**Kick-off: servo motor for the robot wrist**

A robot builder needs a new drive for one wrist axis of its industrial arm. The product is a flat AC servo motor with a holding brake and an absolute encoder. We will build 20,000 a year on our own lines, and that volume can carry dedicated tooling.

**Output**
- 200 W at 3000 rpm from 200 V three-phase: 0.637 N m continuous, 1.91 N m peak, 5000 rpm at most.
- The pinion loads the shaft end with 245 N radially and pushes it inward with 68 N.
- With the supply off, the brake holds at least 0.64 N m. It releases on 24 V, 10 % low, with the motor hot.
- The controller reads 16 bits a turn. Whole turns are counted with the main power off, and a battery change must not lose them.

**Fit**
- Pilot 70 h7, 3 mm high, and four M6 screws on a 90 mm circle. The screws are driven from the motor's side and have 10 mm heads.
- Shaft end 8 h6, reaching 12.5 mm past the mounting face, tapped M4.
- At most 110 mm behind the mounting face, in a bay 90 mm wide.
- Cables leave on one side only. Rigid parts fixed to the motor may reach 65 mm from the shaft axis there.
- At most 2.1 kg without cables.

**Surroundings**
- 0 to 40 °C, IP55, with reducer grease against the front.
- All exposed metal is earthed.

**Service**
- A worn brake lining is changed with nothing pressed off the shaft.

**Cost**
- €95 factory cost, cables included.

Processes and suppliers are open.

**Design reasoning**

## What the pinion does to the shaft

200 W at 314 rad/s is 0.637 N m, and the peak is three times that. The motor drives the pinion directly.

The 245 N acts 12.5 mm in front of the mounting face. The bearing centres lie 8 and 73.5 mm behind it:
- Front bearing: 245 × 86 / 65.5 = 322 N.
- Rear bearing: 245 × 20.5 / 65.5 = 77 N.

The weakest section is the root of the 8 mm stub, which the M4 core drill hollows to 3.3 mm. There 245 N × 9 mm gives 45 MPa in bending, and 56 MPa together with the peak torque. Even with a factor of three for the sharp corner, 170 MPa stays well below the yield point of C45. The shaft turns under the load, so fatigue governs: 3 × 45 = 135 MPa, against roughly 250 MPa that C45 endures in reversed bending.

## Getting motor, brake and encoder into 110 mm

The housings stack up as bracket 12, motor 30, middle plate 6, brake 31.5 and encoder 19 mm, so 98.5 mm in all.

| Choice | Alternative | At the brief's limits | Taken |
|---|---|---|---|
| Body | 60 mm body behind the flange | Bore falls from 39 to 29 mm, so the core grows from 17 to 30 mm: 112 mm long | 80 mm across flats |
| Winding | Coils spanning a pole | Each end turn spans 21 mm and crosses other phases; allowing 15 mm an end, about 119 mm long | One coil a tooth, 4.7 mm an end |
| Brake | One friction face | 96 N × 25.3 mm × 0.25 = 0.61 N m, too little if friction falls that far | Two faces |
| Shell | One casting, 67.5 mm deep | 1° of draft widens the bore by 2.4 mm; inner plugs are out of reach | Slices on spigots |

Four M4 tie screws clamp the first four slices, and four M3 screws hold the cover. All housings have a channel at each corner, of 7 mm root radius. A 10 mm M6 head passes along it with about 1 mm to spare.

## Torque from 17 mm of iron

The core has 34 laminations of 0.5 mm, twelve teeth and eight poles. Each tooth carries 82 turns of 0.45 mm wire. Neighbouring coils stay 2.1 mm apart, so a needle can wind them in place, which suits the cost target. Copper loss at 2 A is 3 × 2² × 4 × 0.53 Ω = 25 W cold.

| | Needed | Given (hot, estimates to be tested) |
|---|---|---|
| Continuous | 0.637 N m | 0.68 N m at 2 A |
| Peak | 1.91 N m | 1.93 N m at 6 A |
| Voltage at 5000 rpm | below 200 V | 115 V |

The magnets stand in two rows, 7.5° apart. Twelve slots and eight poles cog every 15°, so the rows work against each other. One sleeve design serves both rows, because the second goes on turned over. At 5000 rpm a 1.75 g magnet pulls outward with about 8 N. Glue and a fibre band hold it.

The core is 0.06 to 0.18 mm larger than the frame's 73 H7 bore. At 160 °C the frame opens by 0.24 mm and drops over it. At 85 °C the aluminium has grown 0.05 mm more than the steel, so the loosest pair barely grips. A solid pin in a notch of the core therefore stops it turning.

## Bearings that ignore the push

The front 15 × 35 × 11 bearing locates the shaft. A retainer clamps its outer ring. Its inner ring lies between a collar and a snap ring. A wave washer behind the rear bearing preloads both with 100 N, so a 68 N push does not unseat them.

The rear bearing is only 22 mm across, and the friction disc's 22.6 mm bore passes over it. It floats in a steel liner, because an aluminium seat would grow 0.016 mm more than the bearing at 85 °C and let the code disc wander.

## Holding with the supply off

Six springs, each 4.2 N/mm × 3.8 mm = 16 N, press an armature on the friction disc. At a friction of 0.3 the disc holds 2 × 96 N × 25.3 mm × 0.3 = 1.46 N m, and still 1.4 N m when wear has let the springs out by 0.2 mm. The coil takes 24² / 59 = 9.8 W. Hot and at 21.6 V it should pull 185 N across the new 0.2 mm gap at its widest, an estimate to be tested. At a gap worn to 0.4 mm, the inverse square leaves only about 67 N against 91 N of spring. A field calculation must settle this; if it agrees, the coil must be stronger or the lining changed earlier. Spacers, armature and disc are toleranced to keep the new gap within 0.04 mm.

## Angle and turns

A glass code disc turns 0.3 mm behind a fixed grating, so an inward push opens the gap. Slots in the optics holder trim the zero by about 4° each way. A ring magnet lets the board count turns on a 3.6 V battery; its counting and serial chips are still to be chosen. Two extra leads take a spare battery during a change.

## Grease, water and earth

A lip seal runs on the 15 mm shoulder. At all four joints, grooves leave 0.95 mm for O-rings of 1.2 mm cord, which squeezes them by 21 %.

The power cores enter through the 6 mm middle plate, but their gland is 14 mm across flats. The outlet therefore covers two seams, and its gasket has a closed floor.

The cable's earth goes to a bare face on the middle plate. Joint faces are masked from paint, and a spring pin bonds plate and frame.

## Materials and processes

A brake housing milled from an 80 × 80 × 35 mm block would start at 0.6 kg, mostly turned to chips. At €95 for the motor and 20,000 a year, castings win, cut only at fits and joints.

| Pieces | Material | Process | What it asks of the shape |
|---|---|---|---|
| Bracket, middle plate, brake housing, cover | aluminium A380 | die-cast, machined, painted | draft, 0.5 mm stock at fits |
| Stator frame | aluminium 6063-T6 | extruded, sawn, bored | one constant section |
| Laminations | M400-50A | stamped, interlocked | dimples |
| Insulators, outlet, clamp, optics holder | PBT-GF30 | moulded | thin walls, draft |
| Connection ring, encoder board | FR4 | etched | flat |
| Sleeves, brake hub, field cup | sintered steel | pressed, sintered, ground | straight sides along the press |
| Shaft, liner | C45 | turned, ground | seats in steps |
| Spacers | 11SMnPb30 | turned | round |
| Armature, brake plate, retainer | DC01 | stamped; brake parts ground | flat |
| Friction disc | phenolic compound | hot-pressed, faced | facing stock |
| Encoder hub | 6061-T6 | turned | round |
| Tie screws | 23MnB4 | headed, rolled, hardened | tapered head |
| Brake springs | spring steel | coiled | closed ends |
| Nameplate | PET | die-cut | flat |
| Gasket, cable bush | NBR | moulded | simple parting |

Bearings, seals, magnets, wire, keys, pins, optical parts, gland and connectors are bought.

## Cables

A 7 mm cable carries three phases, earth and two brake cores. A 6 mm cable carries supply, one serial pair and the battery pair. Both leave on top and end in latched plugs. Phases and brake also plug in inside, so the slices come apart without soldering.

## Building it, and reaching the lining

1. Fit bearing and retainer to the bracket, then rotor, snap ring and seal.
2. Wind and pot the core, shrink the frame over it and lower both over the rotor.
3. Add the middle plate and plug in the phases through its window.
4. Fit field cup, springs, spacers, armature, disc and brake plate.
5. Close the brake housing and tighten the tie screws.
6. Build the encoder in a clean room, set its zero and close the cover and outlets.

To change the lining, the power outlet is loosened and the encoder comes off, then the housing and brake plate. Rear bearing and brake hub stay on the shaft.

## Check against the brief

| Target | Verdict |
|---|---|
| 0.637 N m continuous, 5000 rpm, 0 to 40 °C | To be tested; estimate 0.68 N m |
| 1.91 N m peak | To be tested; the estimate leaves 1 % |
| 245 N radial | Met: 135 MPa alternating at the stub's root, of roughly 250 MPa |
| 68 N inward | Met: 100 N preload |
| Brake holds 0.64 N m | Met by calculation, 1.4 N m at friction 0.3 |
| Release at 24 V less 10 %, hot | To be tested when new; open at the worn gap |
| 16 bits, turns kept without power | Open: disc, reader, magnet and battery leads are provided, the board's chips are still to be chosen |
| Pilot, screws, shaft end | Met: 69.97 to 70.00 mm, 3 mm high; 7 mm holes on 90 mm; 8 h6, 12.5 mm out, M4 |
| 110 mm long | Met: 98.5 mm |
| 90 mm bay | Met: 80.1 mm over the nameplate |
| 65 mm on the cable side | Met: 57.9 mm over the gland |
| 2.1 kg | Not shown yet: 1.9 kg is an estimate, so the pieces' masses must be added up |
| IP55, grease at the front, earth | To be tested |
| Lining change | Met, but the encoder needs clean refitting, with its disc centred and zero set anew |
| €95 | Not costed; castings, needle-wound coils and one sleeve design serve it, but parts and labour must be priced before release |

Weak spots still open are the brake's release at the worn gap, the thin peak margin, the core's slight grip when hot, and a cover wall of only 0.5 mm beside one tie-screw head. If the peak falls short, the core must grow into the 11.5 mm of free length. The core's lower size limit must rise. The cover's top should be milled only under the clamp, which leaves that wall about 1.1 mm. That wall lies outside the O-ring.

design.py (build123d, millimetres) builds the pieces and their assembly, and ends with product, the parts list, where each made piece names the folder of its shop programs. Its other words: bodies: what moves as one, the first standing still; joins: how the copies of a body hold; joints: a tree, each at 0 in the pose drawn; after: joints that move first; stops: copies that meet at the end of a range; springs: their two ends; cables: drawn only; order: each copy with the way it comes from, and how far; show: about six seconds of the product at work; stands: false if it is held, hung or bolted down; mounted: what a wall, door or bench holds; part_of: the larger machine; carries: the load of its use; yearly: how many are made in a year; spec: the ratings, loads, sizes and flows of such a product; drives: what moves each axis; tolerances: datums, sizes and fits that matter, by piece. Part 1 of 3:

FILE: design.py
"""Flat 200 W AC servo motor for a robot wrist, with holding brake and absolute encoder.

Round pieces are built about their own z axis, which points to the shaft end; their y is up."""

import functools
import math

from build123d import *


SUB = Mode.SUBTRACT

# ---- Outside. A station is a distance along the axis from the mounting face.
SIDE = 80
AXIS_HEIGHT = SIDE / 2
FLANGE_T, FLANGE_R = 8, 6
LOBE, LOBE_R, CHANNEL_R = 25.5, 3, 7  # half width of a flat, its edge, and the root of the corner channel
FRAME_AT, PLATE_AT, HOUSING_AT, COVER_AT, BACK_AT = -12, -42, -48, -79.5, -98.5
FRAME_L, PLATE_L, HOUSING_L, COVER_L = FRAME_AT - PLATE_AT, PLATE_AT - HOUSING_AT, HOUSING_AT - COVER_AT, COVER_AT - BACK_AT
PILOT_D, PILOT_H = 69.98, 3
MOUNT_CIRCLE, MOUNT_D = 90, 7
RECESS_D, RECESS_AT = 49, -1
BOSS_D, BOSS_AT, CROWN_D, CROWN_AT = 38, 2, 29.5, 2.5
SCREW_OUT, SCREW_ACROSS = 35.5, 21  # a screw in each of the eight lobes
PRY_W, PRY_L, PRY_DEPTH = 7, 0.8, 1
NOTCH_L, NOTCH_R, COVER_EDGE_R = 5, 4.5, 1.5
LABEL_L, LABEL_H, LABEL_R, LABEL_T, LABEL_AT = 20, 34, 2, 0.1, -27

# ---- Castings and their joints
STOCK, LEAD_IN, SPIGOT_PLAY = 0.5, 0.4, 0.04
FLANGE_DRAFT, PLATE_DRAFT, HOUSING_DRAFT, COVER_DRAFT = 1.5, 2, 0.9, 1.1
SMALL_BORE, LARGE_BORE, SPIGOT_L, SPIGOT_IN = 72, 73, 3.5, 33.7
CORD, GROOVE_W, GROOVE_DEPTH, GROOVE_AT = 1.2, 1.6, 0.95, 0.8
FRONT_WEB_AT, FRONT_FLOOR_AT, FRONT_HUB_R, RIB_T, RIB_ROOT_R = -4, -0.5, 20.5, 2.5, 0.8
WEB_AT, WEB_T, WEB_BORE, WINDOW_W, WINDOW_R, BRAKE_BOSS_H = -47, 3, 25.5, 21, 33.2, 2.2  # the bore passes the brake's hub
BACK_WALL, BACK_RIB_H, BACK_HUB_R, LIP_BORE, COVER_WALL = 3, 3, 17, 17, 2.3
TIE_HOLE, TIE_L, TIE_HEAD_D, TIE_HEAD_H, TIE_SHANK_D, TIE_THREAD_L, TIE_KEY, TIE_SOCKET_L = 4.3, 75, 6, 4, 3.55, 12, 3, 2.2
TIE_TOP_D = 5.6  # the head narrows with its cored pocket in the cover
M3_HOLE, M25_HOLE = 3.4, 2.9
COVER_THREAD_L, COVER_DRILL_L = 8.5, 10.5
LEAD_SLOT_AT, LEAD_SLOT_L, LEAD_SLOT_W = -45, 12, 3.5
TOP_THREAD_L, TOP_DRILL_L = 5.2, 5.9  # blind, so that no water gets in along the screws of outlet and clamp
EARTH_R, EARTH_ANGLE, EARTH_BOSS_D, EARTH_BOSS_H, LUG_T = 16.4, 180, 6.6, 3, 0.5
DOWEL_D, DOWEL_L, DOWEL_IN = 5, 14, 4  # a spring pin that earths the frame to the middle plate, and clocks both to the brake housing
PIN_D, PIN_L, PIN_SLOT, PIN_SLOT_DEPTH, CORE_NOTCH, STATOR_PIN_AT, HUB_PIN_AT = 2, 4, 2.1, 1.3, 1.9, -35, -81.5  # pins that clock the core and the encoder's hub
STATOR_PIN_HOLE = PIN_D - 0.02  # reamed: the core's pin is solid and tight, and shuts the frame's wall

# ---- Shaft, bearings and seal
STUB_D, STUB_END, SHOULDER_AT, STUB_THREAD_L, STUB_DRILL_L = 8, 12.5, 3.5, 8, 11
SEAL_BORE, SEAL_D, SEAL_W, SEAL_AT, SEAL_LIP_BORE = 15, 21, 3, -0.8, 18.5
FRONT_BEARING, FRONT_BEARING_AT = (15, 35, 11, 21.4), -13.5  # ISO 15 size 6202: bore, outside, width, inner ring
REAR_BEARING, REAR_BEARING_AT = (8, 22, 7, 12.5), -77  # ISO 15 size 608, which every part of the brake passes over
SEAT_FIT, REAR_SEAT_FIT, BORE_FIT, PRESS_FIT, PUSH_FIT, LEAD_PLAY, LEAD_L = 0.01, 0.004, 0.008, 0.016, 0.03, 0.03, 2.5
COLLAR_D, SLEEVE_SEAT_D, WAIST_D, HUB_SEAT_D, REAR_SHOULDER_D, TAIL_D, TAIL_END = 19, 16, 15.5, 14, 11, 7, -84
TAIL_THREAD_L, TAIL_DRILL_L, TAIL_PLAY, EDGE = 7.5, 10, 0.01, 0.3
KEY_W, SLEEVE_KEY_L, HUB_KEY_L, KEY_SUNK, KEYWAY_DEPTH = 4, 14, 8, 2.5, 1.8  # DIN 6885 A 4 x 4
SNAP_ROOT, SNAP_GROOVE_W, SNAP_T, SNAP_H = 14.4, 1.1, 1, 1.4  # snap ring SW 15, the shaft's stop against a push
RETAINER_R, RETAINER_T, RETAINER_D, RETAINER_BORE, RETAINER_SEAT = 21, 2, 48, 30, 0
RETAINER_PEG_R, RETAINER_PEG_D, RETAINER_PEG_HOLE = 20.5, 2.4, 2.6
LINER_D, LINER_FIT, LINER_L, LINER_PLAY = 26, 0.04, 7.6, 0.03  # still tight at 85 C; the press takes up half of the bearing's play
LINER_LEAD_L = 3  # stands free where the back wall stiffens the hub, so that the bore closes evenly
WAVE_T, WAVE_BORE = 1, 17.2  # its 100 N keep both bearings preloaded under the rated thrust of 68 N

# ---- Motor: 12 coils of 82 turns in star and 8 poles give 0.68 N m at 2 A and 1.93 N m at 6 A when hot, and 115 V at 5000 rpm
SLOTS, POLES = 12, 8
LAMINATIONS, LAMINATION_T, STACK_AT = 34, 0.5, -20.5
STACK_L = LAMINATIONS * LAMINATION_T
STATOR_D, STATOR_BORE = LARGE_BORE + 0.1, 39  # the frame still grips at 85 C
TOOTH_W, TOOTH_TIP, SLOT_BACK, SLOT_MOUTH, SLOT_R = 5.5, 20.6, 32.2, 2.4, 0.6
YOKE_R, DIMPLES, DIMPLE_D, DIMPLE_H, PEG_D, PEG_HOLE, PEG_L, PEG_ANGLES = 34.5, 6, 2, 0.25, 1.5, 1.8, 2, (0, 120, 300)
FILM_T, FILM_PLAY, CAP_T, CAP_BORE, EAR_T, EAR_W = 0.25, 0.02, 1.5, 39.2, 0.8, 2.6
RIM_H, RIM_IN, RIM_OUT, CHEEK_OUT, FRONT_CHEEK_H = 4.7, 32.1, 33.4, 21.8, 3.5
COIL_BUILD, WIRE_D = ((22, 1.8), (26.5, 3), (31.4, 3)), 0.45  # radius and depth of the turns; 2.1 stays free between two coils for the winding needle
RING_T, RING_BORE, TAIL_R, TAIL_SPREAD, TAIL_PROUD, TAB_W, TAB_ANGLES = 1, 41, 29.5, 2.6, 0.4, 3, (15, 165, 285)
RING_AT = STACK_AT - STACK_L - RIM_H - RING_T
TONGUE_W, TONGUE_R, PHASE_SOCKET_R, PHASE_POLES, PLUG_ROOM_W, PLUG_ROOM_R = 20, 13.2, 17.4, (5, 1, -3), 18, 27.5
RESIN_BORE, RESIN_COVER, RESIN_FRONT = 39.6, 1, ((22.6, -16.4), (26.6, -15.2))
SLEEVE_D, MAGNET_T, MAGNET_ARC, MAGNET_RIB, BAND_T, BOND = 32, 2.7, 34, 2.9, 0.25, 0.03
SLEEVE_L, SKEW = STACK_L / 2, 7.5  # two rows of magnets, half a cogging period apart: it cogs 0.015 N m from peak to peak

# ---- Brake: six springs of 16 N on two faces at 25.3 mm hold 1.9 N m at a friction of 0.4, and 1.4 N m at 0.3;
# hot and at 21.6 V the coil pulls 185 N across the widest new gap, and still releases when the gap has worn to 0.4
BRAKE_D, BRAKE_BORE, BRAKE_R, CUP_L = 68, 26, 30.75, 13.5
POCKET_IN, POCKET_OUT, POCKET_L, POTTING = 18, 27.5, 11, 0.5
BRAKE_GAP, ARMATURE_T, DISC_T, DISC_D, FIXED_T, FIXED_BORE = 0.2, 2.9, 3.5, 54, 2.9, 37
DISC_BAND_IN, DISC_RELIEF = 47, 0.3
SPACER_D, SPACER_BORE, SPACER_L, SPACER_FOOT_D, SPACER_FOOT_L, SPACER_SEAT_L = 6, 3.2, BRAKE_GAP + ARMATURE_T + DISC_T, 4.4, 1.5, 2
SPRINGS, SPRING_D, SPRING_WIRE, SPRING_FREE, SPRING_HOLE, SPRING_SUNK = 6, 4, 0.6, 12, 4.5, 8
SPLINES, SPLINE_ROOT, SPLINE_TIP, SPLINE_W, SPLINE_PLAY, HUB_L, HUB_AT = 12, 22.4, 24.4, 3, 0.12, 10, -59.5
TOOTH_LEAD_IN, PUNCH_LAND = 0.6, 0.2
BRAKE_LEAD_ANGLE, BRAKE_LEAD_W, PLINTH_R, COIL_SOCKET_AT, COIL_SOCKET_PITCH, COIL_PIN_D, COIL_PIN_L = 97, 5.5, 29.7, -60, 1.5, 0.6, 2.7
CUP_AT = WEB_AT - WEB_T
ARMATURE_AT = CUP_AT - CUP_L - BRAKE_GAP - ARMATURE_T
BRAKE_COIL_AT = CUP_AT - CUP_L + 2 * POTTING
FIXED_AT = CUP_AT - CUP_L - SPACER_L - FIXED_T

# ---- Encoder: the light passes lamp, grating, disc and reader, so a push on the shaft opens the narrow gap
CODE_D, CODE_BORE, CODE_T, CODE_AT, CODE_GAP, TRACK_R, OPTICS_ANGLE = 36, 12.5, 1, -86.1, 0.3, 15, 225  # the bore leaves room to centre the tracks
ENCODER_HUB_AT, ENCODER_HUB_L, ENCODER_BARREL_D, ENCODER_FLANGE_D, ENCODER_HUB_WALL, ENCODER_HEAD_ROOM = -78, 10.1, 13, 18, 1.5, 6.2
TURN_MAGNET_D, TURN_MAGNET_BORE, TURN_MAGNET_T, SHIM_T, WASHER_T, LOCK_WASHER_T = 17, 12, 1, 0.5, 0.5, 0.4
HOLDER_H, HOLDER_IN, HOLDER_WALL, WING_R, WING_W, WING_T, WING_SLOT = 9.3, 19.5, 1.5, 29.5, 12, 2, 4
COLLAR_H, COLLAR_PLAY, CRUSH_RIBS, CRUSH_D, CRUSH = 1.3, 0.08, 6, 0.8, 0.04
POST_R, POST_D, POST_ANGLES, BOARD_PIN_R, BOARD_PIN_D, BOARD_PIN_HOLE = 22, 4.6, (40, 140, 275), 23.5, 1.95, 2
LED_D, LED_H, LED_FLANGE_D, LED_FLANGE_T = 4.7, 4, 5.4, 0.3  # JEDEC TO-46
READER_W, READER_T, GRATING_W, GRATING_T = 5, 0.9, 6, 0.5
BOARD_D, BOARD_T, BOARD_BORE, SOCKET_R, SOCKET_PITCH = 52, 1.2, 8, 19.5, 1.25
BOARD_AT, GRATING_AT = COVER_AT - HOLDER_H, CODE_AT + CODE_GAP + GRATING_T

# ---- Inner sockets: width, depth, height, how far the plug goes in, and its length
GH_6, GH_2, ZH_2, PICO_LOCK_6 = (10.75, 4.1, 4.25, 3, 5.7), (5.75, 4.1, 4.25, 3, 5.7), (4.5, 6, 3.7, 3.7, 4.8), (15.95, 5.6, 2, 4, 6.8)

# ---- Cable outlets
GLAND_AT, GLAND_THREAD, GLAND_AF, GLAND_H, GLAND_THREAD_L = -39.5, 12, 14, 10.5, 3.5
GLAND_COLLAR_H, GLAND_NUT_AT, GLAND_DOME_AT = 1, 1.6, 6.5
OUTLET_BACK, OUTLET_FRONT, OUTLET_W, OUTLET_H, PAD_W, PAD_H, OUTLET_WALL = -14.5, 7.5, 24, 6, 11.4, 1.4, 2.2
OUTLET_SCREW, OUTLET_ROOM_H, GASKET_T, GASKET_SEAT, GASKET_LIP = 8.6, 3.8, 1.95, 1.5, 0.9
GASKET_FLOOR, NOSE_L, NOSE_SQUEEZE, FUNNEL_L, FUNNEL_W, FUNNEL_DOWN, FUNNEL_DRAFT, CORE_SQUEEZE = 1, 4.8, 0.5, 11.6, 2.9, 1.5, 10, 0.1
CLAMP_AT, CLAMP_L, CLAMP_W, CLAMP_H, CLAMP_R, CLAMP_SEAT, CLAMP_SCREW, CLAMP_FLAT = -86.5, 12, 26, 9, 3, 5.5, 10, 0.65
BUSH_D, BUSH_TOP_D, BUSH_BORE, BUSH_H, BUSH_SEAT = 9, 7.8, 5.7, 4.6, 4
POWER_D, SIGNAL_D, SIGNAL_HOLE, PLUG_PITCH = 7, 6, 6.2, 4.2
CORE_D, THIN_CORE_D, PHASE_LANES, EARTH_LANE, BRAKE_LANES = 1.3, 1.1, (4.55, 2.65, 0.75), -1.15, (-2.95, -4.65)  # along the slot


def polar(r, angle):
    return r * math.cos(math.radians(angle)), r * math.sin(math.radians(angle))


def pinwheel(x, y):
    return [(x, y), (-y, x), (-x, -y), (y, -x)]


def slope(length, draft):
    return abs(length) * math.tan(math.radians(draft))


TIES = pinwheel(SCREW_ACROSS, SCREW_OUT)
COVER_SCREWS = pinwheel(SCREW_OUT, SCREW_ACROSS)
MOUNTS = [polar(MOUNT_CIRCLE / 2, 45 + 90 * k) for k in range(4)]
RETAINER_SCREWS = [polar(RETAINER_R, 90 + 120 * k) for k in range(3)]
RETAINER_PEGS = [polar(RETAINER_PEG_R, a) for a in (30, 150)]
DOWEL = COVER_SCREWS[0]
DIMPLE_SPOTS = [polar(YOKE_R, 360 / DIMPLES * (k + 0.5)) for k in range(DIMPLES)]
PEGS = [polar(YOKE_R, a) for a in PEG_ANGLES]
SPACER_ANGLES = (30, 150, 270)
SPACERS = [polar(BRAKE_R, a) for a in SPACER_ANGLES]
SPRING_SPOTS = [polar(BRAKE_R, 360 / SPRINGS * k) for k in range(SPRINGS)]
COIL_PINS = [(s * COIL_SOCKET_PITCH / 2, -1.5) for s in (-1, 1)]
WING_SCREWS = [(WING_R, 0), (-WING_R, 0)]
POSTS = [polar(POST_R, a) for a in POST_ANGLES]
BOARD_PINS = [(BOARD_PIN_R, 0), (-BOARD_PIN_R, 0)]
EARTH = polar(EARTH_R, EARTH_ANGLE)
OPTICS = polar(TRACK_R, OPTICS_ANGLE)
KEYS = [(SLEEVE_SEAT_D, STACK_AT - STACK_L / 2, SLEEVE_KEY_L), (HUB_SEAT_D, HUB_AT - HUB_L / 2, HUB_KEY_L)]  # seat, station, length
OUTLET_SCREWS = [(LEAD_SLOT_AT - GLAND_AT, s * OUTLET_SCREW) for s in (-1, 1)]
CLAMP_SCREWS = [(0, s * CLAMP_SCREW) for s in (-1, 1)]


# ---- Sketches and tools that several pieces share

def level(z):
    return Plane.XY.offset(z)


def rounded_polygon(points, plane=Plane.XY):
    """From corners (x, y) or (x, y, fillet radius)."""
    with BuildSketch(plane) as outline:
        Polygon(*[p[:2] for p in points], align=None)
        for x, y, radius in (p for p in points if any(p[2:])):
            fillet(outline.vertices().sort_by_distance((x, y, 0))[0], radius)
    return outline.sketch


def half_section(points):
    """A section to revolve about z, from (r, z) or (r, z, fillet radius)."""
    return rounded_polygon(points, Plane.XZ)


def body_outline(z):
    """The section of all housings: a square with a channel at each corner."""
    with BuildSketch(level(z)) as outline:
        Rectangle(SIDE, 2 * LOBE)
        Rectangle(2 * LOBE, SIDE)
        fillet([v for v in outline.vertices() if max(abs(v.X), abs(v.Y)) < LOBE + 1], CHANNEL_R)
        fillet([v for v in outline.vertices() if max(abs(v.X), abs(v.Y)) > SIDE / 2 - 1], LOBE_R)
    return outline.sketch


def discs(spots, d, z):
    with BuildSketch(level(z)) as sketch:
        with Locations(*spots):
            Circle(d / 2)
    return sketch.sketch


def pry_notches(z, across, draft_in=0):
    """Four notches in a joint face, where a blade parts the housings."""
    with BuildSketch(level(z)) as sketch:
        for k, spot in enumerate(pinwheel(across, SIDE / 2 - draft_in)):
            with Locations(spot):
                Rectangle(PRY_W, 2 * PRY_DEPTH, rotation=90 * k)
    return sketch.sketch


def seen_from_behind(spots):
    """For a piece whose z looks to the rear, so that its x runs the other way."""
    return [(-x, y) for x, y in spots]


def rib_roots(part, z):
    """The straight edges of the floor at that height."""
    return [edge for floor in part.faces().filter_by(Plane.XY) if abs(floor.center().Z - z) < 0.001 for edge in floor.edges().filter_by(GeomType.LINE)]


def spigot_path(bore, face, way, length=SPIGOT_L):
    """The turned outline of a spigot, from its end to the joint face; way is +1 if it points forward."""
    r, end = (bore - SPIGOT_PLAY) / 2, face + way * length
    return [(r - LEAD_IN, end), (r, end - way * LEAD_IN), (r, face)]


def groove_span(face, way):
    return sorted((face + way * GROOVE_AT, face + way * (GROOVE_AT + GROOVE_W)))


def spigot_cut(bore, face, way, length=SPIGOT_L):
    """What the lathe takes off round a spigot: its end, its skin, the O-ring groove and the joint face."""
    (start, end), corner, (r, _) = spigot_path(bore, face, way, length)
    near, far, root = face + way * GROOVE_AT, face + way * (GROOVE_AT + GROOVE_W), bore / 2 - GROOVE_DEPTH
    return half_section([(SPIGOT_IN - 1, end + way * 2), (SPIGOT_IN - 1, end), (start, end), corner, (r, far), (root, far), (root, near), (r, near), (r, face), (SIDE, face), (SIDE, end + way * 2)])


def mouth(d, face, way, depth):
    """The outline of a bore with its lead-in, from the face inward; way is +1 if the face looks forward."""
    return [(d / 2 + LEAD_IN, face), (d / 2, face - way * LEAD_IN), (d / 2, face - way * depth)]


def bore_cut(path):
    """What a boring bar takes out along that outline."""
    return half_section([(0, path[0][1]), *path, (0, path[-1][1])])


def facing_cut(face, way, inner=0, outer=SIDE):
    return half_section([(inner, face), (outer, face), (outer, face + way * 2 * STOCK), (inner, face + way * 2 * STOCK)])


# ---- Housings

FRONT_HUB_END = FRONT_BEARING_AT + 0.3  # the bearing stands proud, so that the retainer clamps it
FRONT_SHOULDER, RELIEF_R = FRONT_BEARING_AT + FRONT_BEARING[2], 15
FRONT_SEAT = [*mouth(FRONT_BEARING[1] + BORE_FIT, FRONT_HUB_END, -1, FRONT_SHOULDER - FRONT_HUB_END), (RELIEF_R - 0.5, FRONT_SHOULDER)]
SEAL_SEAT = mouth(SEAL_D, CROWN_AT, 1, CROWN_AT - SEAL_AT)
PILOT = [(PILOT_D / 2 - LEAD_IN, PILOT_H), (PILOT_D / 2, PILOT_H - LEAD_IN), (PILOT_D / 2, 0)]


@functools.cache
def front_bracket_casting():
    end, recess, boss, bore = FRAME_AT - SPIGOT_L - STOCK, RECESS_D / 2, BOSS_D / 2, FRONT_BEARING[1] / 2 - STOCK
    with BuildPart() as casting:
        with BuildSketch(level(STOCK)):
            RectangleRounded(SIDE, SIDE, FLANGE_R)
        extrude(amount=-STOCK - FLANGE_T, taper=FLANGE_DRAFT)
        extrude(body_outline(STOCK), amount=FRAME_AT - 2 * STOCK, taper=FLANGE_DRAFT)
        revolve(half_section([(0, PILOT_H), (PILOT_D / 2 + STOCK - 0.15, PILOT_H), (PILOT_D / 2 + STOCK, STOCK, 0.6), (SMALL_BORE / 2 + 1.5, STOCK),
                              (SMALL_BORE / 2 + 1.5, FRAME_AT - STOCK), (SMALL_BORE / 2 + STOCK, FRAME_AT - STOCK, 0.6), (SMALL_BORE / 2 + STOCK - 0.2, end), (0, end)]), axis=Axis.Z)
        # the room behind the web, and the cored bearing seat
        revolve(half_section([(SPIGOT_IN + 0.1, end), (SPIGOT_IN - 0.7, FRONT_FLOOR_AT, 1.2), (recess + 3.2, FRONT_FLOOR_AT, 1.2), (recess + 2.9, FRONT_WEB_AT, 1.5), (FRONT_HUB_R + 0.5, FRONT_WEB_AT, 1), (FRONT_HUB_R, FRONT_HUB_END),
                              (bore + 0.3, FRONT_HUB_END), (bore - 0.3, FRONT_SHOULDER - STOCK, 0.6), (RELIEF_R, FRONT_SHOULDER - STOCK), (RELIEF_R - 0.2, FRONT_SHOULDER + 0.4, 0.6),
                              (SEAL_LIP_BORE / 2 + 0.15, FRONT_SHOULDER + 0.4), (SEAL_LIP_BORE / 2, SEAL_AT + STOCK), (0, SEAL_AT + STOCK), (0, end)]), axis=Axis.Z, mode=SUB)
        extrude(discs(RETAINER_SCREWS, 7, FRONT_WEB_AT + 0.5), amount=FRONT_HUB_END - FRONT_WEB_AT - 0.5, taper=3.2)
        extrude(discs(RETAINER_PEGS, 5, FRONT_WEB_AT + 0.5), amount=FRONT_HUB_END - FRONT_WEB_AT - 0.5, taper=3.2)
        extrude(discs(RETAINER_PEGS, RETAINER_PEG_D, FRONT_HUB_END), amount=-RETAINER_T, taper=5.5)  # pegs that place the retainer
        for k in range(6):  # ribs from the bearing seat to the rim
            for z, width in ((FRONT_FLOOR_AT + 0.5, RIB_T + 0.9), (FRONT_WEB_AT - 5, RIB_T - 0.4)):
                with BuildSketch(level(z).rotated((0, 0, 60 * k))):
                    with Locations((FRONT_HUB_R - 1, 0)):
                        Rectangle(SPIGOT_IN - FRONT_HUB_R + 2, width, align=(Align.MIN, Align.CENTER))
            loft(ruled=True)
        fillet(rib_roots(casting, FRONT_WEB_AT), RIB_ROOT_R)
        # the recess in the pilot, with the seal boss in it
        revolve(half_section([(0, PILOT_H), (recess, PILOT_H), (recess - 0.4, RECESS_AT, 0.5), (boss + 0.25, RECESS_AT, 0.5), (boss, BOSS_AT, 1.8), (CROWN_D / 2 + 0.2, BOSS_AT), (CROWN_D / 2 - 0.2, CROWN_AT),
                              (SEAL_D / 2 - STOCK + 0.2, CROWN_AT), (SEAL_D / 2 - STOCK - 0.1, SEAL_AT + STOCK, 0.6), (0, SEAL_AT + STOCK)]), axis=Axis.Z, mode=SUB)
        with BuildSketch(level(RECESS_AT)):  # seats of the retainer screws
            with PolarLocations(RETAINER_R + 0.5, 3, 90):
                Rectangle(7, 6)
        extrude(amount=RETAINER_SEAT - RECESS_AT, taper=10)
        extrude(discs(RETAINER_SCREWS, 5.4, RETAINER_SEAT), amount=CROWN_AT - RETAINER_SEAT, taper=-5, mode=SUB)
        extrude(discs(MOUNTS, MOUNT_D - 0.3, -FLANGE_T), amount=FLANGE_T + STOCK, taper=3.3, mode=SUB)
        extrude(discs(COVER_SCREWS, 5, FRAME_AT - STOCK), amount=10, taper=3.1, mode=SUB)
        extrude(discs(TIES, 3.1, FRAME_AT - STOCK), amount=8, taper=2.2, mode=SUB)
        extrude(pry_notches(FRAME_AT - STOCK, 0, slope(FRAME_AT, FLANGE_DRAFT)), amount=STOCK + PRY_L, taper=8, mode=SUB)
    return casting.part


def make_front_bracket():
    with BuildPart() as bracket:
        add(front_bracket_casting())
        revolve(half_section([*PILOT, (SIDE, 0), (SIDE, PILOT_H)]), axis=Axis.Z, mode=SUB)
        revolve(spigot_cut(SMALL_BORE, FRAME_AT, -1), axis=Axis.Z, mode=SUB)
        revolve(bore_cut(FRONT_SEAT), axis=Axis.Z, mode=SUB)
        revolve(bore_cut(SEAL_SEAT), axis=Axis.Z, mode=SUB)
        with Locations(*MOUNTS):
            CounterSinkHole(MOUNT_D / 2, MOUNT_D / 2 + EDGE, FLANGE_T, 90)
        with Locations(*TIES):
            CounterSinkHole(4 / 2, 4 / 2 + EDGE, -FRAME_AT, 90)  # M4
        extrude(discs(RETAINER_SCREWS, M25_HOLE, RETAINER_SEAT), amount=FRONT_HUB_END - RETAINER_SEAT, mode=SUB)
    return bracket.part


FRAME_VOID = 4.5
FRAME_SEAT = [*mouth(LARGE_BORE, -FRAME_L, -1, STACK_AT - PLATE_AT), (SMALL_BORE / 2, STACK_AT - FRAME_AT), (SMALL_BORE / 2, -LEAD_IN), (SMALL_BORE / 2 + LEAD_IN, 0)]


def frame_profile():
    with BuildSketch() as profile:
        add(body_outline(0))
        Circle(SMALL_BORE / 2 - STOCK, mode=SUB)
        with Locations(*TIES, *COVER_SCREWS):
            Circle(FRAME_VOID / 2, mode=SUB)
    return profile.sketch


def make_stator_frame():
    with BuildPart() as frame:
        extrude(frame_profile(), amount=-FRAME_L)
        revolve(bore_cut(FRAME_SEAT), axis=Axis.Z, mode=SUB)
        extrude(discs([DOWEL], DOWEL_D, -FRAME_L), amount=DOWEL_IN + 1, mode=SUB)
        with BuildSketch(Plane.YZ.offset(-SIDE / 2)):  # for the stator's pin, under the nameplate
            with Locations((0, STATOR_PIN_AT - FRAME_AT)):
                Circle(STATOR_PIN_HOLE / 2)
        extrude(amount=2 * PIN_L, mode=SUB)
    return frame.part


WEB_FRONT, WEB_BACK, PLATE_NOSE_L, PLATE_SPIGOT_L = WEB_AT - PLATE_AT, CUP_AT - PLATE_AT, 3.2, 4  # the spigots to the frame and to the brake housing
CUP_SEAT = mouth(BRAKE_D + 0.2, -PLATE_L - PLATE_SPIGOT_L, -1, PLATE_L + PLATE_SPIGOT_L + WEB_BACK)
M25_SINK = 5.7  # ISO 10642 head


@functools.cache
def middle_plate_casting():
    r, front, back = LARGE_BORE / 2 + STOCK, PLATE_NOSE_L + STOCK, -PLATE_L - PLATE_SPIGOT_L - STOCK
    with BuildPart() as casting:
        extrude(body_outline(STOCK), amount=-PLATE_L - 2 * STOCK, taper=PLATE_DRAFT)
        with BuildSketch(level(STOCK)):  # pad for the outlet's seat
            with Locations((0, SIDE / 2 + STOCK)):
                RectangleRounded(OUTLET_W, 4, 0.6, align=(Align.CENTER, Align.MAX))
        extrude(amount=-PLATE_L - 2 * STOCK, taper=PLATE_DRAFT)
        revolve(half_section([(0, front), (r - 0.2, front), (r, STOCK, 0.6), (r + 1, STOCK), (r + 1, -PLATE_L - STOCK), (r, -PLATE_L - STOCK, 0.6), (r - 0.2, back), (0, back)]), axis=Axis.Z)
        revolve(half_section([(0, front), (SPIGOT_IN + 0.45, front), (SPIGOT_IN - 0.1, WEB_FRONT, 1), (WEB_BORE / 2 + 0.3, WEB_FRONT), (WEB_BORE / 2, WEB_BACK - STOCK),
                              (BRAKE_D / 2 - STOCK, WEB_BACK - STOCK, 0.6), (BRAKE_D / 2 - STOCK + 0.25, back), (0, back)]), axis=Axis.Z, mode=SUB)
        extrude(discs([EARTH], EARTH_BOSS_D, WEB_FRONT), amount=EARTH_BOSS_H + STOCK, taper=5.5)
        extrude(discs(SPACERS, 7.4, WEB_FRONT), amount=BRAKE_BOSS_H, taper=5.5)
        with BuildSketch(level(WEB_FRONT + 1)) as window:  # the phases are plugged in through it, and the brake's cores pass it
            Circle(WINDOW_R)
            Rectangle(WINDOW_W, SIDE, align=(Align.CENTER, Align.MIN), mode=Mode.INTERSECT)
            fillet(window.vertices().group_by(Axis.Y)[-1], 2)
        extrude(amount=-WEB_T - STOCK - 1, taper=5.5, mode=SUB)
        extrude(discs([spot for spot in COVER_SCREWS if spot != DOWEL], 5, -PLATE_L - STOCK), amount=PLATE_L - 2, taper=4.8, mode=SUB)
        extrude(pry_notches(-PLATE_L - STOCK, SCREW_ACROSS - 3, slope(PLATE_L, PLATE_DRAFT)), amount=STOCK + PRY_L, taper=8, mode=SUB)
    return casting.part


def top_face(z):
    """On the top of a housing, looking up; its x runs across the motor."""
    return Plane(origin=(0, SIDE / 2, z), x_dir=(1, 0, 0), z_dir=(0, 1, 0))


def blind_holes(plane, screws, d, depth):
    with BuildPart() as holes:
        with BuildSketch(plane):
            with Locations(*[(y, 0) for _, y in screws]):
                Circle(d / 2)
        extrude(amount=-depth)
    return holes.part


def make_middle_plate():
    with BuildPart() as plate:
        add(middle_plate_casting())
        revolve(spigot_cut(LARGE_BORE, 0, 1, PLATE_NOSE_L), axis=Axis.Z, mode=SUB)
        revolve(spigot_cut(LARGE_BORE, -PLATE_L, -1, PLATE_SPIGOT_L), axis=Axis.Z, mode=SUB)
        revolve(bore_cut([(CUP_SEAT[0][0], CUP_SEAT[0][1] - STOCK), *CUP_SEAT]), axis=Axis.Z, mode=SUB)
        extrude(discs(TIES, TIE_HOLE, 0), amount=-PLATE_L, mode=SUB)
        extrude(discs([DOWEL], DOWEL_D, 0), amount=-PLATE_L, mode=SUB)
        extrude(discs([*SPACERS, EARTH], 3, WEB_BACK), amount=WEB_T + EARTH_BOSS_H, mode=SUB)  # M3
        extrude(discs([EARTH], EARTH_BOSS_D, WEB_FRONT + EARTH_BOSS_H), amount=STOCK, mode=SUB)  # bare spot face for the lug
        with BuildSketch(top_face(LEAD_SLOT_AT - PLATE_AT)):  # the outlet's seat, level with the housings beside it
            Rectangle(SIDE, 2 * PLATE_L)
        extrude(amount=2 * STOCK, mode=SUB)
        with BuildSketch(top_face(LEAD_SLOT_AT - PLATE_AT)):
            SlotOverall(LEAD_SLOT_L, LEAD_SLOT_W)
        extrude(amount=-9, mode=SUB)
        for d, depth in ((2.5, TOP_THREAD_L), (2.05, TOP_DRILL_L)):  # M2.5
            add(blind_holes(top_face(LEAD_SLOT_AT - PLATE_AT), OUTLET_SCREWS, d, depth), mode=SUB)
    return plate.part


LINER_AT = REAR_BEARING_AT - WAVE_T
BACK_HUB_END = LINER_AT + LINER_L - HOUSING_AT
HOUSING_MOUTH = mouth(LARGE_BORE, 0, 1, PLATE_SPIGOT_L + STOCK)
REAR_SEAT = [*mouth(LINER_D, BACK_HUB_END, 1, LINER_L), (LIP_BORE / 2, LINER_AT - HOUSING_AT), (LIP_BORE / 2, -HOUSING_L)]


@functools.cache
def brake_housing_casting():
    r, face, floor, bore = SMALL_BORE / 2 + STOCK, -HOUSING_L - STOCK, BACK_WALL - HOUSING_L, LINER_D / 2 - STOCK
    end, seat = face - SPIGOT_L, REAR_SEAT[2][1] + STOCK
    with BuildPart() as casting:
        extrude(body_outline(STOCK), amount=face - STOCK, taper=HOUSING_DRAFT)
        revolve(half_section([(SPIGOT_IN - 1.5, face + 1), (SPIGOT_IN - 1.5, face), (SPIGOT_IN - 0.3, face, 0.6), (SPIGOT_IN, end), (r - 0.2, end), (r, face, 0.6), (r + 1, face), (r + 1, face + 1)]), axis=Axis.Z)
        revolve(half_section([(0, STOCK), (LARGE_BORE / 2 - 0.3, STOCK), (LARGE_BORE / 2 - 1.25, floor, 1.5), (BACK_HUB_R + 0.5, floor, 1.5), (BACK_HUB_R, BACK_HUB_END), (bore + 0.25, BACK_HUB_END),
                              (bore - 0.25, seat, 0.6), (LIP_BORE / 2 - STOCK + 0.15, seat), (LIP_BORE / 2 - STOCK - 0.15, face), (0, face)]), axis=Axis.Z, mode=SUB)
        with BuildSketch(level(floor)):  # ribs, and bosses for the encoder's screws
            with PolarLocations((BACK_HUB_R + LARGE_BORE / 2 - 1) / 2, 6):
                Rectangle(LARGE_BORE / 2 - BACK_HUB_R + 1, RIB_T + 0.5)
        extrude(amount=BACK_RIB_H, taper=5.5)
        fillet(rib_roots(casting, floor), RIB_ROOT_R)
        extrude(discs(WING_SCREWS, 7.6, floor), amount=BACK_RIB_H, taper=5.5)
        extrude(discs(TIES, TIE_HOLE, face), amount=STOCK - face, taper=-1.7, mode=SUB)
        for spot in COVER_SCREWS:
            extrude(discs([spot], DOWEL_D + 0.5 if spot == DOWEL else 6, STOCK), amount=-18.5, taper=2.3, mode=SUB)
        extrude(pry_notches(face, SCREW_ACROSS - 6.5, slope(HOUSING_L, HOUSING_DRAFT)), amount=STOCK + PRY_L, taper=8, mode=SUB)
    return casting.part


def make_brake_housing():
    with BuildPart() as housing:
        add(brake_housing_casting())
        revolve(facing_cut(0, 1), axis=Axis.Z, mode=SUB)
        revolve(bore_cut(HOUSING_MOUTH), axis=Axis.Z, mode=SUB)
        revolve(bore_cut(REAR_SEAT), axis=Axis.Z, mode=SUB)
        revolve(spigot_cut(SMALL_BORE, -HOUSING_L, -1), axis=Axis.Z, mode=SUB)
        revolve(facing_cut(-HOUSING_L, -1, outer=SPIGOT_IN - 0.7), axis=Axis.Z, mode=SUB)
        extrude(discs(WING_SCREWS, 3, -HOUSING_L), amount=BACK_WALL + BACK_RIB_H, mode=SUB)  # M3
        extrude(discs(COVER_SCREWS, 3, -HOUSING_L), amount=COVER_THREAD_L, mode=SUB)  # M3
        extrude(discs(COVER_SCREWS, 2.5, -HOUSING_L), amount=COVER_DRILL_L, mode=SUB)
    return housing.part


LINER_BORE = mouth(REAR_BEARING[1] + LINER_PLAY, LINER_L, 1, LINER_L)
LINER_LEAD_R, LINER_SEAT_R = (LINER_D - LEAD_PLAY) / 2, (LINER_D + LINER_FIT) / 2
LINER_LEAD = [(LINER_LEAD_R, LEAD_IN), (LINER_LEAD_R, LINER_LEAD_L - EDGE), (LINER_SEAT_R, LINER_LEAD_L)]


def make_bearing_liner():
    """A steel seat, in which the rear bearing floats hot and cold."""
    with BuildPart() as liner:
        revolve(half_section([*LINER_BORE, (LINER_LEAD_R - LEAD_IN, 0), *LINER_LEAD, (LINER_SEAT_R, LINER_L)]), axis=Axis.Z)
    return liner.part


COVER_MOUTH = mouth(SMALL_BORE, 0, 1, SPIGOT_L + STOCK)


@functools.cache
def encoder_cover_casting():
    with BuildPart() as casting:
        extrude(body_outline(STOCK), amount=-COVER_L - STOCK, taper=COVER_DRAFT)
        fillet(casting.faces().sort_by(Axis.Z)[0].edges(), COVER_EDGE_R)
        with BuildSketch(level(NOTCH_L - COVER_L)):
            for x, y in COVER_SCREWS:
                with Locations((x + math.copysign(NOTCH_R, x), y + math.copysign(NOTCH_R, y))):
                    RectangleRounded(4 * NOTCH_R, 4 * NOTCH_R, NOTCH_R)
        extrude(amount=-NOTCH_L, taper=-2.5, mode=SUB)
        revolve(half_section([(0, STOCK), (SMALL_BORE / 2 - 0.3, STOCK), (SMALL_BORE / 2 - 1.05, COVER_WALL - COVER_L, 1.5), (0, COVER_WALL - COVER_L)]), axis=Axis.Z, mode=SUB)
        extrude(discs([(y, SMALL_BORE / 2 - 1.6) for _, y in CLAMP_SCREWS], 7.2, 1 - COVER_L), amount=COVER_L - SPIGOT_L - STOCK - 1.2, taper=2.8)  # bosses for the clamp screws
        extrude(discs(TIES, TIE_HEAD_D + 0.8, STOCK), amount=-COVER_L + COVER_WALL, taper=2.4, mode=SUB)
        extrude(discs(COVER_SCREWS, M3_HOLE + 1.3, STOCK), amount=NOTCH_L - COVER_L - STOCK, taper=2.75, mode=SUB)
    return casting.part


def make_encoder_cover():
    with BuildPart() as cover:
        add(encoder_cover_casting())
        revolve(facing_cut(0, 1), axis=Axis.Z, mode=SUB)
        revolve(bore_cut(COVER_MOUTH), axis=Axis.Z, mode=SUB)
        with BuildSketch(top_face(CLAMP_AT - COVER_AT)):
            Rectangle(SIDE, COVER_L + CLAMP_L)
        extrude(amount=-CLAMP_FLAT, mode=SUB)
        with BuildSketch(top_face(CLAMP_AT - COVER_AT)):
            Circle(SIGNAL_HOLE / 2)
        extrude(amount=-8, mode=SUB)
        for d, depth in ((2.5, TOP_THREAD_L), (2.05, TOP_DRILL_L)):  # M2.5
            add(blind_holes(top_face(CLAMP_AT - COVER_AT).offset(-CLAMP_FLAT), CLAMP_SCREWS, d, depth), mode=SUB)
    return cover.part


def tie_screw_outline(thread_d=4):
    r, head, top = TIE_SHANK_D / 2, TIE_HEAD_D / 2, TIE_TOP_D / 2
    thread = [(r, TIE_THREAD_L - TIE_L), (thread_d / 2, TIE_THREAD_L - TIE_L)] if thread_d > TIE_SHANK_D else []
    return [(0, TIE_HEAD_H), (top - EDGE, TIE_HEAD_H), (top, TIE_HEAD_H - EDGE), (head, 0), (r + 0.2, 0), (r, -0.2), *thread, (thread_d / 2, -TIE_L), (0, -TIE_L)]


def make_tie_screw():
    """M4 through bolt; a standard head would break through the cover's wall."""
    with BuildPart() as screw:
        revolve(half_section(tie_screw_outline()), axis=Axis.Z)
        with BuildSketch(level(TIE_HEAD_H)):
            RegularPolygon(TIE_KEY / 2, 6, major_radius=False)
        extrude(amount=-TIE_SOCKET_L, mode=SUB)
    return screw.part


def make_nameplate():
    with BuildPart() as plate:
        with BuildSketch():
            RectangleRounded(LABEL_L, LABEL_H, LABEL_R)
        extrude(amount=LABEL_T)
    return plate.part


# ---- Rotor

# diameter, and the station at which it ends; each keyed seat has a lead, on which its ring finds the key before the press bites
SHAFT_STEPS = [(STUB_D, SHOULDER_AT), (SEAL_BORE - 0.05, FRONT_SHOULDER), (FRONT_BEARING[0] + SEAT_FIT, FRONT_BEARING_AT), (COLLAR_D, STACK_AT),
               (SLEEVE_SEAT_D + PRESS_FIT, STACK_AT - STACK_L + LEAD_L), (SLEEVE_SEAT_D - LEAD_PLAY, STACK_AT - STACK_L), (WAIST_D, HUB_AT),
               (HUB_SEAT_D + PRESS_FIT, HUB_AT - HUB_L + LEAD_L), (HUB_SEAT_D - LEAD_PLAY, HUB_AT - HUB_L),
               (REAR_SHOULDER_D, REAR_BEARING_AT + REAR_BEARING[2]), (REAR_BEARING[0] + REAR_SEAT_FIT, REAR_BEARING_AT), (TAIL_D - TAIL_PLAY, TAIL_END)]
SNAP_GROOVE = (FRONT_SHOULDER, FRONT_SHOULDER + SNAP_GROOVE_W)
TAIL_SLOT_L = 2 * (HUB_PIN_AT - TAIL_END + PIN_D)  # half of it runs out of the tail's end


def shaft_outline(steps=SHAFT_STEPS):
    """From the stub's end to the tail's; each edge that a ring passes is chamfered."""
    points, start = [], STUB_END
    for before, (d, end), after in zip([(0,), *steps], steps, [*steps[1:], (0,)]):
        lead, trail = (0 if step < EDGE / 2 else step if step < 1.5 * EDGE else EDGE for step in ((d - other[0]) / 2 for other in (before, after)))
        points += [(d / 2 - lead, start), (d / 2, start - lead)] if lead else [(d / 2, start)]
        points += [(d / 2, end + trail), (d / 2 - trail, end)] if trail else [(d / 2, end)]
        start = end
    return [p for p, q in zip(points, [*points[1:], None]) if q is None or math.dist(p, q) > 1e-6]


def end_hole(face, way, thread, core, thread_l, drill_l):
    """A tapped hole with a 60 degree mouth that serves as the centre."""
    sink = thread / 2 + 0.6
    return half_section([(0, face), (sink, face), (thread / 2, face - way * 0.6 * math.sqrt(3)), (thread / 2, face - way * thread_l), (core / 2, face - way * thread_l), (core / 2, face - way * drill_l), (0, face - way * (drill_l + 0.3 * core))])


def make_shaft():
    with BuildPart() as shaft:
        revolve(half_section([(0, STUB_END), *shaft_outline(), (0, TAIL_END)]), axis=Axis.Z)
        revolve(end_hole(STUB_END, 1, 4, 3.3, STUB_THREAD_L, STUB_DRILL_L), axis=Axis.Z, mode=SUB)
        revolve(end_hole(TAIL_END, -1, 3, 2.5, TAIL_THREAD_L, TAIL_DRILL_L), axis=Axis.Z, mode=SUB)
        revolve(half_section([*[(SNAP_ROOT / 2, z) for z in SNAP_GROOVE], *[(COLLAR_D / 2, z) for z in SNAP_GROOVE[::-1]]]), axis=Axis.Z, mode=SUB)
        for d, station, length in KEYS:
            with BuildSketch(Plane.XZ.offset(KEY_SUNK - d / 2)):
                with Locations((0, station)):
                    SlotOverall(length, KEY_W, rotation=90)
            extrude(amount=-KEY_W, mode=SUB)
        with BuildSketch(Plane.XZ.offset(PIN_SLOT_DEPTH - TAIL_D / 2)):  # for the encoder hub's pin, in line with the keys
            with Locations((0, TAIL_END)):
                SlotOverall(TAIL_SLOT_L, PIN_SLOT, rotation=90)
        extrude(amount=-PIN_L, mode=SUB)
    return shaft.part


def make_key(length):
    with BuildPart() as key:
        with BuildSketch(Plane.XZ):
            SlotOverall(length, KEY_W, rotation=90)
        extrude(amount=-KEY_W)
    return key.part


def make_snap_ring():
    with BuildPart() as ring:
        with BuildSketch():
            Circle(SNAP_ROOT / 2 + SNAP_H)
            Circle(SNAP_ROOT / 2, mode=SUB)
            Rectangle(3, SEAL_D, align=(Align.CENTER, Align.MIN), mode=SUB)
        extrude(amount=SNAP_T)
    return ring.part


def keyed_bore(d, seat):
    with BuildSketch() as bore:
        Circle(d / 2)
        RectangleRounded(KEY_W + 0.06, seat / 2 + KEYWAY_DEPTH, 0.2, align=(Align.CENTER, Align.MIN))
    return bore.sketch


def make_rotor_sleeve(bore=SLEEVE_SEAT_D):
    """Its ribs stand half the skew off the keyway; the second sleeve goes on turned over."""
    with BuildPart() as sleeve:
        with BuildSketch():
            Circle(SLEEVE_D / 2)
            with PolarLocations(SLEEVE_D / 2, POLES, 180 / POLES + SKEW / 2):
                RectangleRounded(1.4, MAGNET_RIB, 0.3)  # ribs that place the magnets
            add(keyed_bore(bore, SLEEVE_SEAT_D), mode=SUB)
        extrude(amount=SLEEVE_L)
    return sleeve.part


def make_rotor_magnet():
    with BuildPart() as magnet:
        with BuildSketch(Plane.XZ.rotated((0, 0, -MAGNET_ARC / 2))):
            with Locations((SLEEVE_D / 2 + BOND, 0)):
                Rectangle(MAGNET_T - BOND, SLEEVE_L, align=Align.MIN)
        revolve(axis=Axis.Z, revolution_arc=MAGNET_ARC)
    return magnet.part


MAGNET_SPOTS = [(STACK_AT - SLEEVE_L * row, 360 / POLES * k + way * SKEW / 2) for row, way in ((1, 1), (2, -1)) for k in range(POLES)]  # station, angle


def make_ring(outside, bore, height):
    with BuildPart() as ring:
        with BuildSketch():
            Circle(outside / 2)
            Circle(bore / 2, mode=SUB)
        extrude(amount=height)
    return ring.part


def make_magnet_band():
    return make_ring(SLEEVE_D + 2 * (MAGNET_T + BAND_T), SLEEVE_D + 2 * MAGNET_T, STACK_L)


def make_inner_ring(bore, outside, width, ring):
    return make_ring(ring, bore, width)


def make_outer_ring(bore, outside, width, ring):
    land, r = outside / 2 - 0.3 * (outside - bore) / 2, ring / 2 + 0.1
    with BuildPart() as outer:
        revolve(half_section([(r, 0.3), (land, 0.3), (land, 0), (outside / 2, 0, 0.3), (outside / 2, width, 0.3), (land, width), (land, width - 0.3), (r, width - 0.3)]), axis=Axis.Z)
    return outer.part


def make_bearing_retainer():
    with BuildPart() as retainer:
        add(make_ring(RETAINER_D, RETAINER_BORE, RETAINER_T))
        with Locations(*RETAINER_SCREWS):
            Hole(2.5 / 2)  # M2.5
        with Locations(*RETAINER_PEGS):
            Hole(RETAINER_PEG_HOLE / 2)
    return retainer.part


def make_lip_seal():
    r, lip = SEAL_D / 2 + 0.04, SEAL_BORE / 2 - 0.03
    with BuildPart() as seal:
        revolve(half_section([(r, 0), (r, SEAL_W), (r - 0.9, SEAL_W), (r - 1, 0.9), (lip + 1.1, 0.9), (lip + 0.8, SEAL_W - 0.4), (lip, SEAL_W - 0.7), (lip + 0.4, 0.6), (lip + 0.9, 0)]), axis=Axis.Z)
    return seal.part


def make_wave_washer():
    return make_ring(REAR_BEARING[1] - 0.4, WAVE_BORE, WAVE_T)  # its waves are left flat


# ---- Stator

def slot_points(inset=0.0, corner=SLOT_R):
    """The slot on +x as (x, y, corner radius), drawn in from the steel by inset."""
    c, s = polar(1, 180 / SLOTS)
    tip, back, side, gap = TOOTH_TIP + inset, SLOT_BACK - inset, TOOTH_W / 2 + inset, SLOT_MOUTH / 2
    half = [(STATOR_BORE / 2 - 1.5, gap, 0), ((tip - gap * s) / c, gap, 0), (tip * c + side * s, tip * s - side * c, corner), (back, (back * s - side) / c, corner)]
    return [*[(x, -y, r) for x, y, r in half], *half[::-1]]


def slots(inset=0.0, corner=SLOT_R):
    with BuildSketch() as pattern:
        with PolarLocations(0, SLOTS, 180 / SLOTS):
            add(rounded_polygon(slot_points(inset, corner)))
    return pattern.sketch


def make_stator_lamination():
    """The die presses each one's dimples into the next, so that the core leaves it as one stack."""
    with BuildPart() as lamination:
        with BuildSketch():
            Circle(STATOR_D / 2)
            Circle(STATOR_BORE / 2, mode=SUB)
            add(slots(), mode=SUB)
            with Locations((-STATOR_D / 2, 0)):
                SlotOverall(2 * CORE_NOTCH, PIN_SLOT, mode=SUB)  # for the frame's pin
            with Locations(*PEGS):
                Circle(PEG_HOLE / 2, mode=SUB)
        extrude(amount=LAMINATION_T)
        extrude(discs(DIMPLE_SPOTS, DIMPLE_D + PRESS_FIT, LAMINATION_T), amount=DIMPLE_H)
        extrude(discs(DIMPLE_SPOTS, DIMPLE_D, 0), amount=DIMPLE_H, mode=SUB)
    return lamination.part


LINED, LINED_R, LINED_L = FILM_PLAY + FILM_T, SLOT_R - FILM_T, STACK_L + 2 * CAP_T


def make_slot_liner():
    """Film that lines the slot on +x in one length, through both end caps."""
    with BuildPart() as liner:
        with BuildSketch():
            add(rounded_polygon(slot_points(FILM_PLAY)))
            add(rounded_polygon(slot_points(LINED, LINED_R)), mode=SUB)
        extrude(amount=LINED_L)
    return liner.part


def cap_outline(inner, outer, z):
    with BuildSketch(level(z)) as outline:
        Circle(outer)
        Circle(inner, mode=SUB)
        add(slots(), mode=SUB)
    return outline.sketch

def make_front_insulator(cheek_h=FRONT_CHEEK_H, pegs=PEGS):
    with BuildPart() as insulator:
        extrude(cap_outline(CAP_BORE / 2, RIM_OUT, 0), amount=CAP_T)
        # the rim and the cheeks between which the end turns lie
        extrude(cap_outline(RIM_IN, RIM_OUT, CAP_T), amount=RIM_H - CAP_T)
        extrude(cap_outline(CAP_BORE / 2, CHEEK_OUT, CAP_T), amount=cheek_h - CAP_T)
        with BuildSketch():  # ears with uneven pegs, which fit the core one way only
            for x, y in pegs:
                SlotCenterPoint((x * RIM_OUT / YOKE_R, y * RIM_OUT / YOKE_R), (x, y), EAR_W)
        extrude(amount=EAR_T)
        extrude(discs(pegs, PEG_D, 0), amount=-PEG_L, taper=2)
    return insulator.part


def make_rear_insulator():
    with BuildPart() as insulator:
        add(make_front_insulator(RIM_H, seen_from_behind(PEGS)))
        for angle in TAB_ANGLES:  # uneven tabs, so that the connection ring fits one way only
            with BuildSketch(Plane.XZ.rotated((0, 0, 180 - angle - 2.5))):
                with Locations((RIM_OUT, RIM_H)):
                    Rectangle(1, RING_T, align=(Align.MAX, Align.MIN))
            revolve(axis=Axis.Z, revolution_arc=5)
    return insulator.part


def make_stator_coil():
    """Round the tooth on +x; both wire ends run back through the connection ring."""
    width = TOOTH_W + 2 * LINED
    with BuildPart() as coil:
        for r, build in COIL_BUILD:
            with BuildSketch(Plane.YZ.offset(r)):
                RectangleRounded(width + 2 * build, LINED_L + 2 * build, build)
        loft(ruled=True)
        with BuildSketch(Plane.YZ):
            Rectangle(width, LINED_L)
        extrude(amount=SLOT_BACK, mode=SUB)
        extrude(discs([(TAIL_R, -TAIL_SPREAD), (TAIL_R, TAIL_SPREAD)], WIRE_D, -STACK_L / 2 - RIM_H - RING_T - TAIL_PROUD), amount=RIM_H - CAP_T + TAIL_PROUD)
    return coil.part


COIL_TAILS = [polar(math.hypot(TAIL_R, TAIL_SPREAD), 360 / SLOTS * k + s * math.degrees(math.atan2(TAIL_SPREAD, TAIL_R))) for k in range(SLOTS) for s in (-1, 1)]
TAIL_HOLE = 0.8


def connection_ring_outline():
    with BuildSketch() as outline:
        Circle(RIM_OUT)
        Circle(RING_BORE / 2, mode=SUB)
        with Locations((0, TONGUE_R)):  # tongue for the socket
            RectangleRounded(TONGUE_W, RING_BORE / 4, 1, align=(Align.CENTER, Align.MIN))
        fillet([v for v in outline.vertices() if abs(abs(v.X) - TONGUE_W / 2) < 0.01 and v.Y > TONGUE_R + 2], 1)
        for angle in TAB_ANGLES:
            with Locations(polar(RIM_OUT, angle)):
                RectangleRounded(2.6, TAB_W + 1, 0.5, rotation=angle, mode=SUB)
    return outline.sketch


def make_connection_ring():
    with BuildPart() as ring:
        extrude(connection_ring_outline(), amount=RING_T)
        with Locations(*COIL_TAILS):
            Hole(TAIL_HOLE / 2)
    return ring.part


def make_stator_potting():
    """Cast under vacuum round a mandrel: it fills the slots between the phases, and covers end turns, ring and solder. z is the station."""
    bore, back, coil = RESIN_BORE / 2, RING_AT - RESIN_COVER, make_stator_coil()
    with BuildPart() as potting:
        revolve(half_section([(bore, RESIN_FRONT[0][1]), *RESIN_FRONT, (RIM_OUT, RESIN_FRONT[1][1]), (RIM_OUT, back), (bore, back)]), axis=Axis.Z)
        with BuildSketch(level(STACK_AT + CAP_T)):  # core, caps and liners
            Circle(STATOR_D / 2)
            add(slots(LINED, LINED_R), mode=SUB)
        extrude(amount=-LINED_L, mode=SUB)
        with Locations((0, 0, STACK_AT)):
            add(make_front_insulator(), mode=SUB)
        with Locations(Location((0, 0, STACK_AT - STACK_L), (0, 180, 0))):
            add(make_rear_insulator(), mode=SUB)
        with BuildSketch(level(RING_AT)):
            add(connection_ring_outline())
        extrude(amount=RING_T, mode=SUB)
        with Locations((0, 0, STACK_AT - STACK_L / 2)), PolarLocations(0, SLOTS):
            add(coil, mode=SUB)
        with BuildSketch(level(RING_AT)):  # room for the socket and its plug
            RectangleRounded(PLUG_ROOM_W, PLUG_ROOM_R, 2, align=(Align.CENTER, Align.MIN))
        extrude(amount=-RESIN_COVER, mode=SUB)
    return potting.part


# ---- Brake

def lead_way(start, end):
    """The slot through the outer pole, between two radii: the coil's ends come out in it, and its socket lies in it."""
    with BuildSketch() as way:
        with Locations(polar((start + end) / 2, BRAKE_LEAD_ANGLE)):
            Rectangle(end - start, BRAKE_LEAD_W, rotation=BRAKE_LEAD_ANGLE)
    return way.sketch


def cup_outline():
    with BuildSketch() as outline:
        Circle(BRAKE_D / 2)
        add(lead_way(PLINTH_R, BRAKE_D), mode=SUB)
    return outline.sketch


def cup_pocket(z=0):
    with BuildSketch(level(z)) as pocket:
        Circle(POCKET_OUT)
        Circle(POCKET_IN, mode=SUB)
        add(lead_way(POCKET_IN + 1, PLINTH_R))
    return pocket.sketch


def make_field_cup():
    """z = 0 is its back, the pole faces look to -z."""
    with BuildPart() as cup:
        extrude(cup_outline(), amount=-CUP_L)
        Hole(BRAKE_BORE / 2)
        extrude(cup_pocket(-CUP_L), amount=POCKET_L, mode=SUB)
        extrude(discs(SPRING_SPOTS, SPRING_HOLE, -CUP_L), amount=SPRING_SUNK, mode=SUB)
        extrude(discs(SPACERS, SPRING_HOLE, -CUP_L), amount=SPACER_SEAT_L, mode=SUB)
        with Locations(*SPACERS):
            Hole(M3_HOLE / 2)
    return cup.part


def make_brake_coil():
    with BuildPart() as coil:
        add(make_ring(2 * (POCKET_OUT - POTTING), 2 * (POCKET_IN + POTTING), POCKET_L - 3 * POTTING))
        with BuildSketch(Plane.YZ.rotated((0, 0, BRAKE_LEAD_ANGLE)).offset(PLINTH_R)):  # its two ends, wrapped round the socket's pins
            with Locations(*[(x, COIL_SOCKET_AT + y - BRAKE_COIL_AT) for x, y in COIL_PINS]):
                Circle(COIL_PIN_D / 2 + 0.25)
                Circle(COIL_PIN_D / 2, mode=SUB)
        extrude(amount=POCKET_OUT - PLINTH_R - 2 * POTTING)
    return coil.part


def make_brake_potting():
    with BuildPart() as potting:
        extrude(cup_pocket(), amount=POCKET_L - POTTING)
        with Locations((0, 0, POTTING)):
            add(make_brake_coil(), mode=SUB)
        with BuildSketch(Plane.YZ.rotated((0, 0, BRAKE_LEAD_ANGLE)).offset(PLINTH_R)):  # the socket's pins
            with Locations(*[(x, COIL_SOCKET_AT + y - BRAKE_COIL_AT + POTTING) for x, y in COIL_PINS]):
                Circle(COIL_PIN_D / 2 + 0.1)
        extrude(amount=POCKET_OUT - PLINTH_R - 2 * POTTING, mode=SUB)
    return potting.part


def make_brake_spring():
    return make_ring(SPRING_D, SPRING_D - 2 * SPRING_WIRE, SPRING_SUNK + BRAKE_GAP)


GUIDE_W = SPACER_D + 0.25


def make_notched_plate(bore, notch, thickness):
    with BuildPart() as plate:
        with BuildSketch():
            Circle(BRAKE_D / 2)
            Circle(bore / 2, mode=SUB)
            with PolarLocations(BRAKE_R + GUIDE_W / 2, len(SPACERS), SPACER_ANGLES[0]):
                SlotCenterToCenter(GUIDE_W, notch, mode=SUB)
        extrude(amount=thickness)
    return plate.part


def make_brake_armature():
    return make_notched_plate(BRAKE_BORE, GUIDE_W, ARMATURE_T)


def make_brake_plate():
    return make_notched_plate(FIXED_BORE, M3_HOLE, FIXED_T)


SPACER_CHAMFER = 0.2
SPACER_FOOT = [(SPACER_FOOT_D / 2 - SPACER_CHAMFER, SPACER_L + SPACER_FOOT_L), (SPACER_FOOT_D / 2, SPACER_L + SPACER_FOOT_L - SPACER_CHAMFER), (SPACER_FOOT_D / 2, SPACER_L), (SPACER_D / 2, SPACER_L)]


def make_brake_spacer():
    """Its foot stands in the field cup, its shoulder on the pole face."""
    with BuildPart() as spacer:
        revolve(half_section([(SPACER_BORE / 2, 0), (SPACER_BORE / 2, SPACER_L + SPACER_FOOT_L), *SPACER_FOOT, (SPACER_D / 2, SPACER_CHAMFER), (SPACER_D / 2 - SPACER_CHAMFER, 0)]), axis=Axis.Z)
    return spacer.part


def spline(play=0.0):
    with BuildSketch() as teeth:
        with PolarLocations(SPLINE_ROOT / 2, SPLINES):
            RectangleRounded(SPLINE_TIP - SPLINE_ROOT + 2 * play, SPLINE_W + 2 * play, 0.5 + play)
        Circle(SPLINE_ROOT / 2 + play)
    return teeth.sketch


def make_brake_hub(bore=HUB_SEAT_D):
    with BuildPart() as hub:
        with BuildSketch():
            add(spline())
            add(keyed_bore(bore, HUB_SEAT_D), mode=SUB)
        extrude(amount=HUB_L)
        tip, seat = SPLINE_TIP / 2 - PUNCH_LAND, HUB_SEAT_D / 2 + PUNCH_LAND
        for face, way in ((0, 1), (HUB_L, -1)):  # lead-ins on teeth and bore
            revolve(half_section([(tip - TOOTH_LEAD_IN, face), (tip, face + way * TOOTH_LEAD_IN), (SPLINE_TIP, face + way * TOOTH_LEAD_IN), (SPLINE_TIP, face)]), axis=Axis.Z, mode=SUB)
            revolve(bore_cut([(seat + LEAD_IN, face), (seat, face + way * LEAD_IN)]), axis=Axis.Z, mode=SUB)
    return hub.part
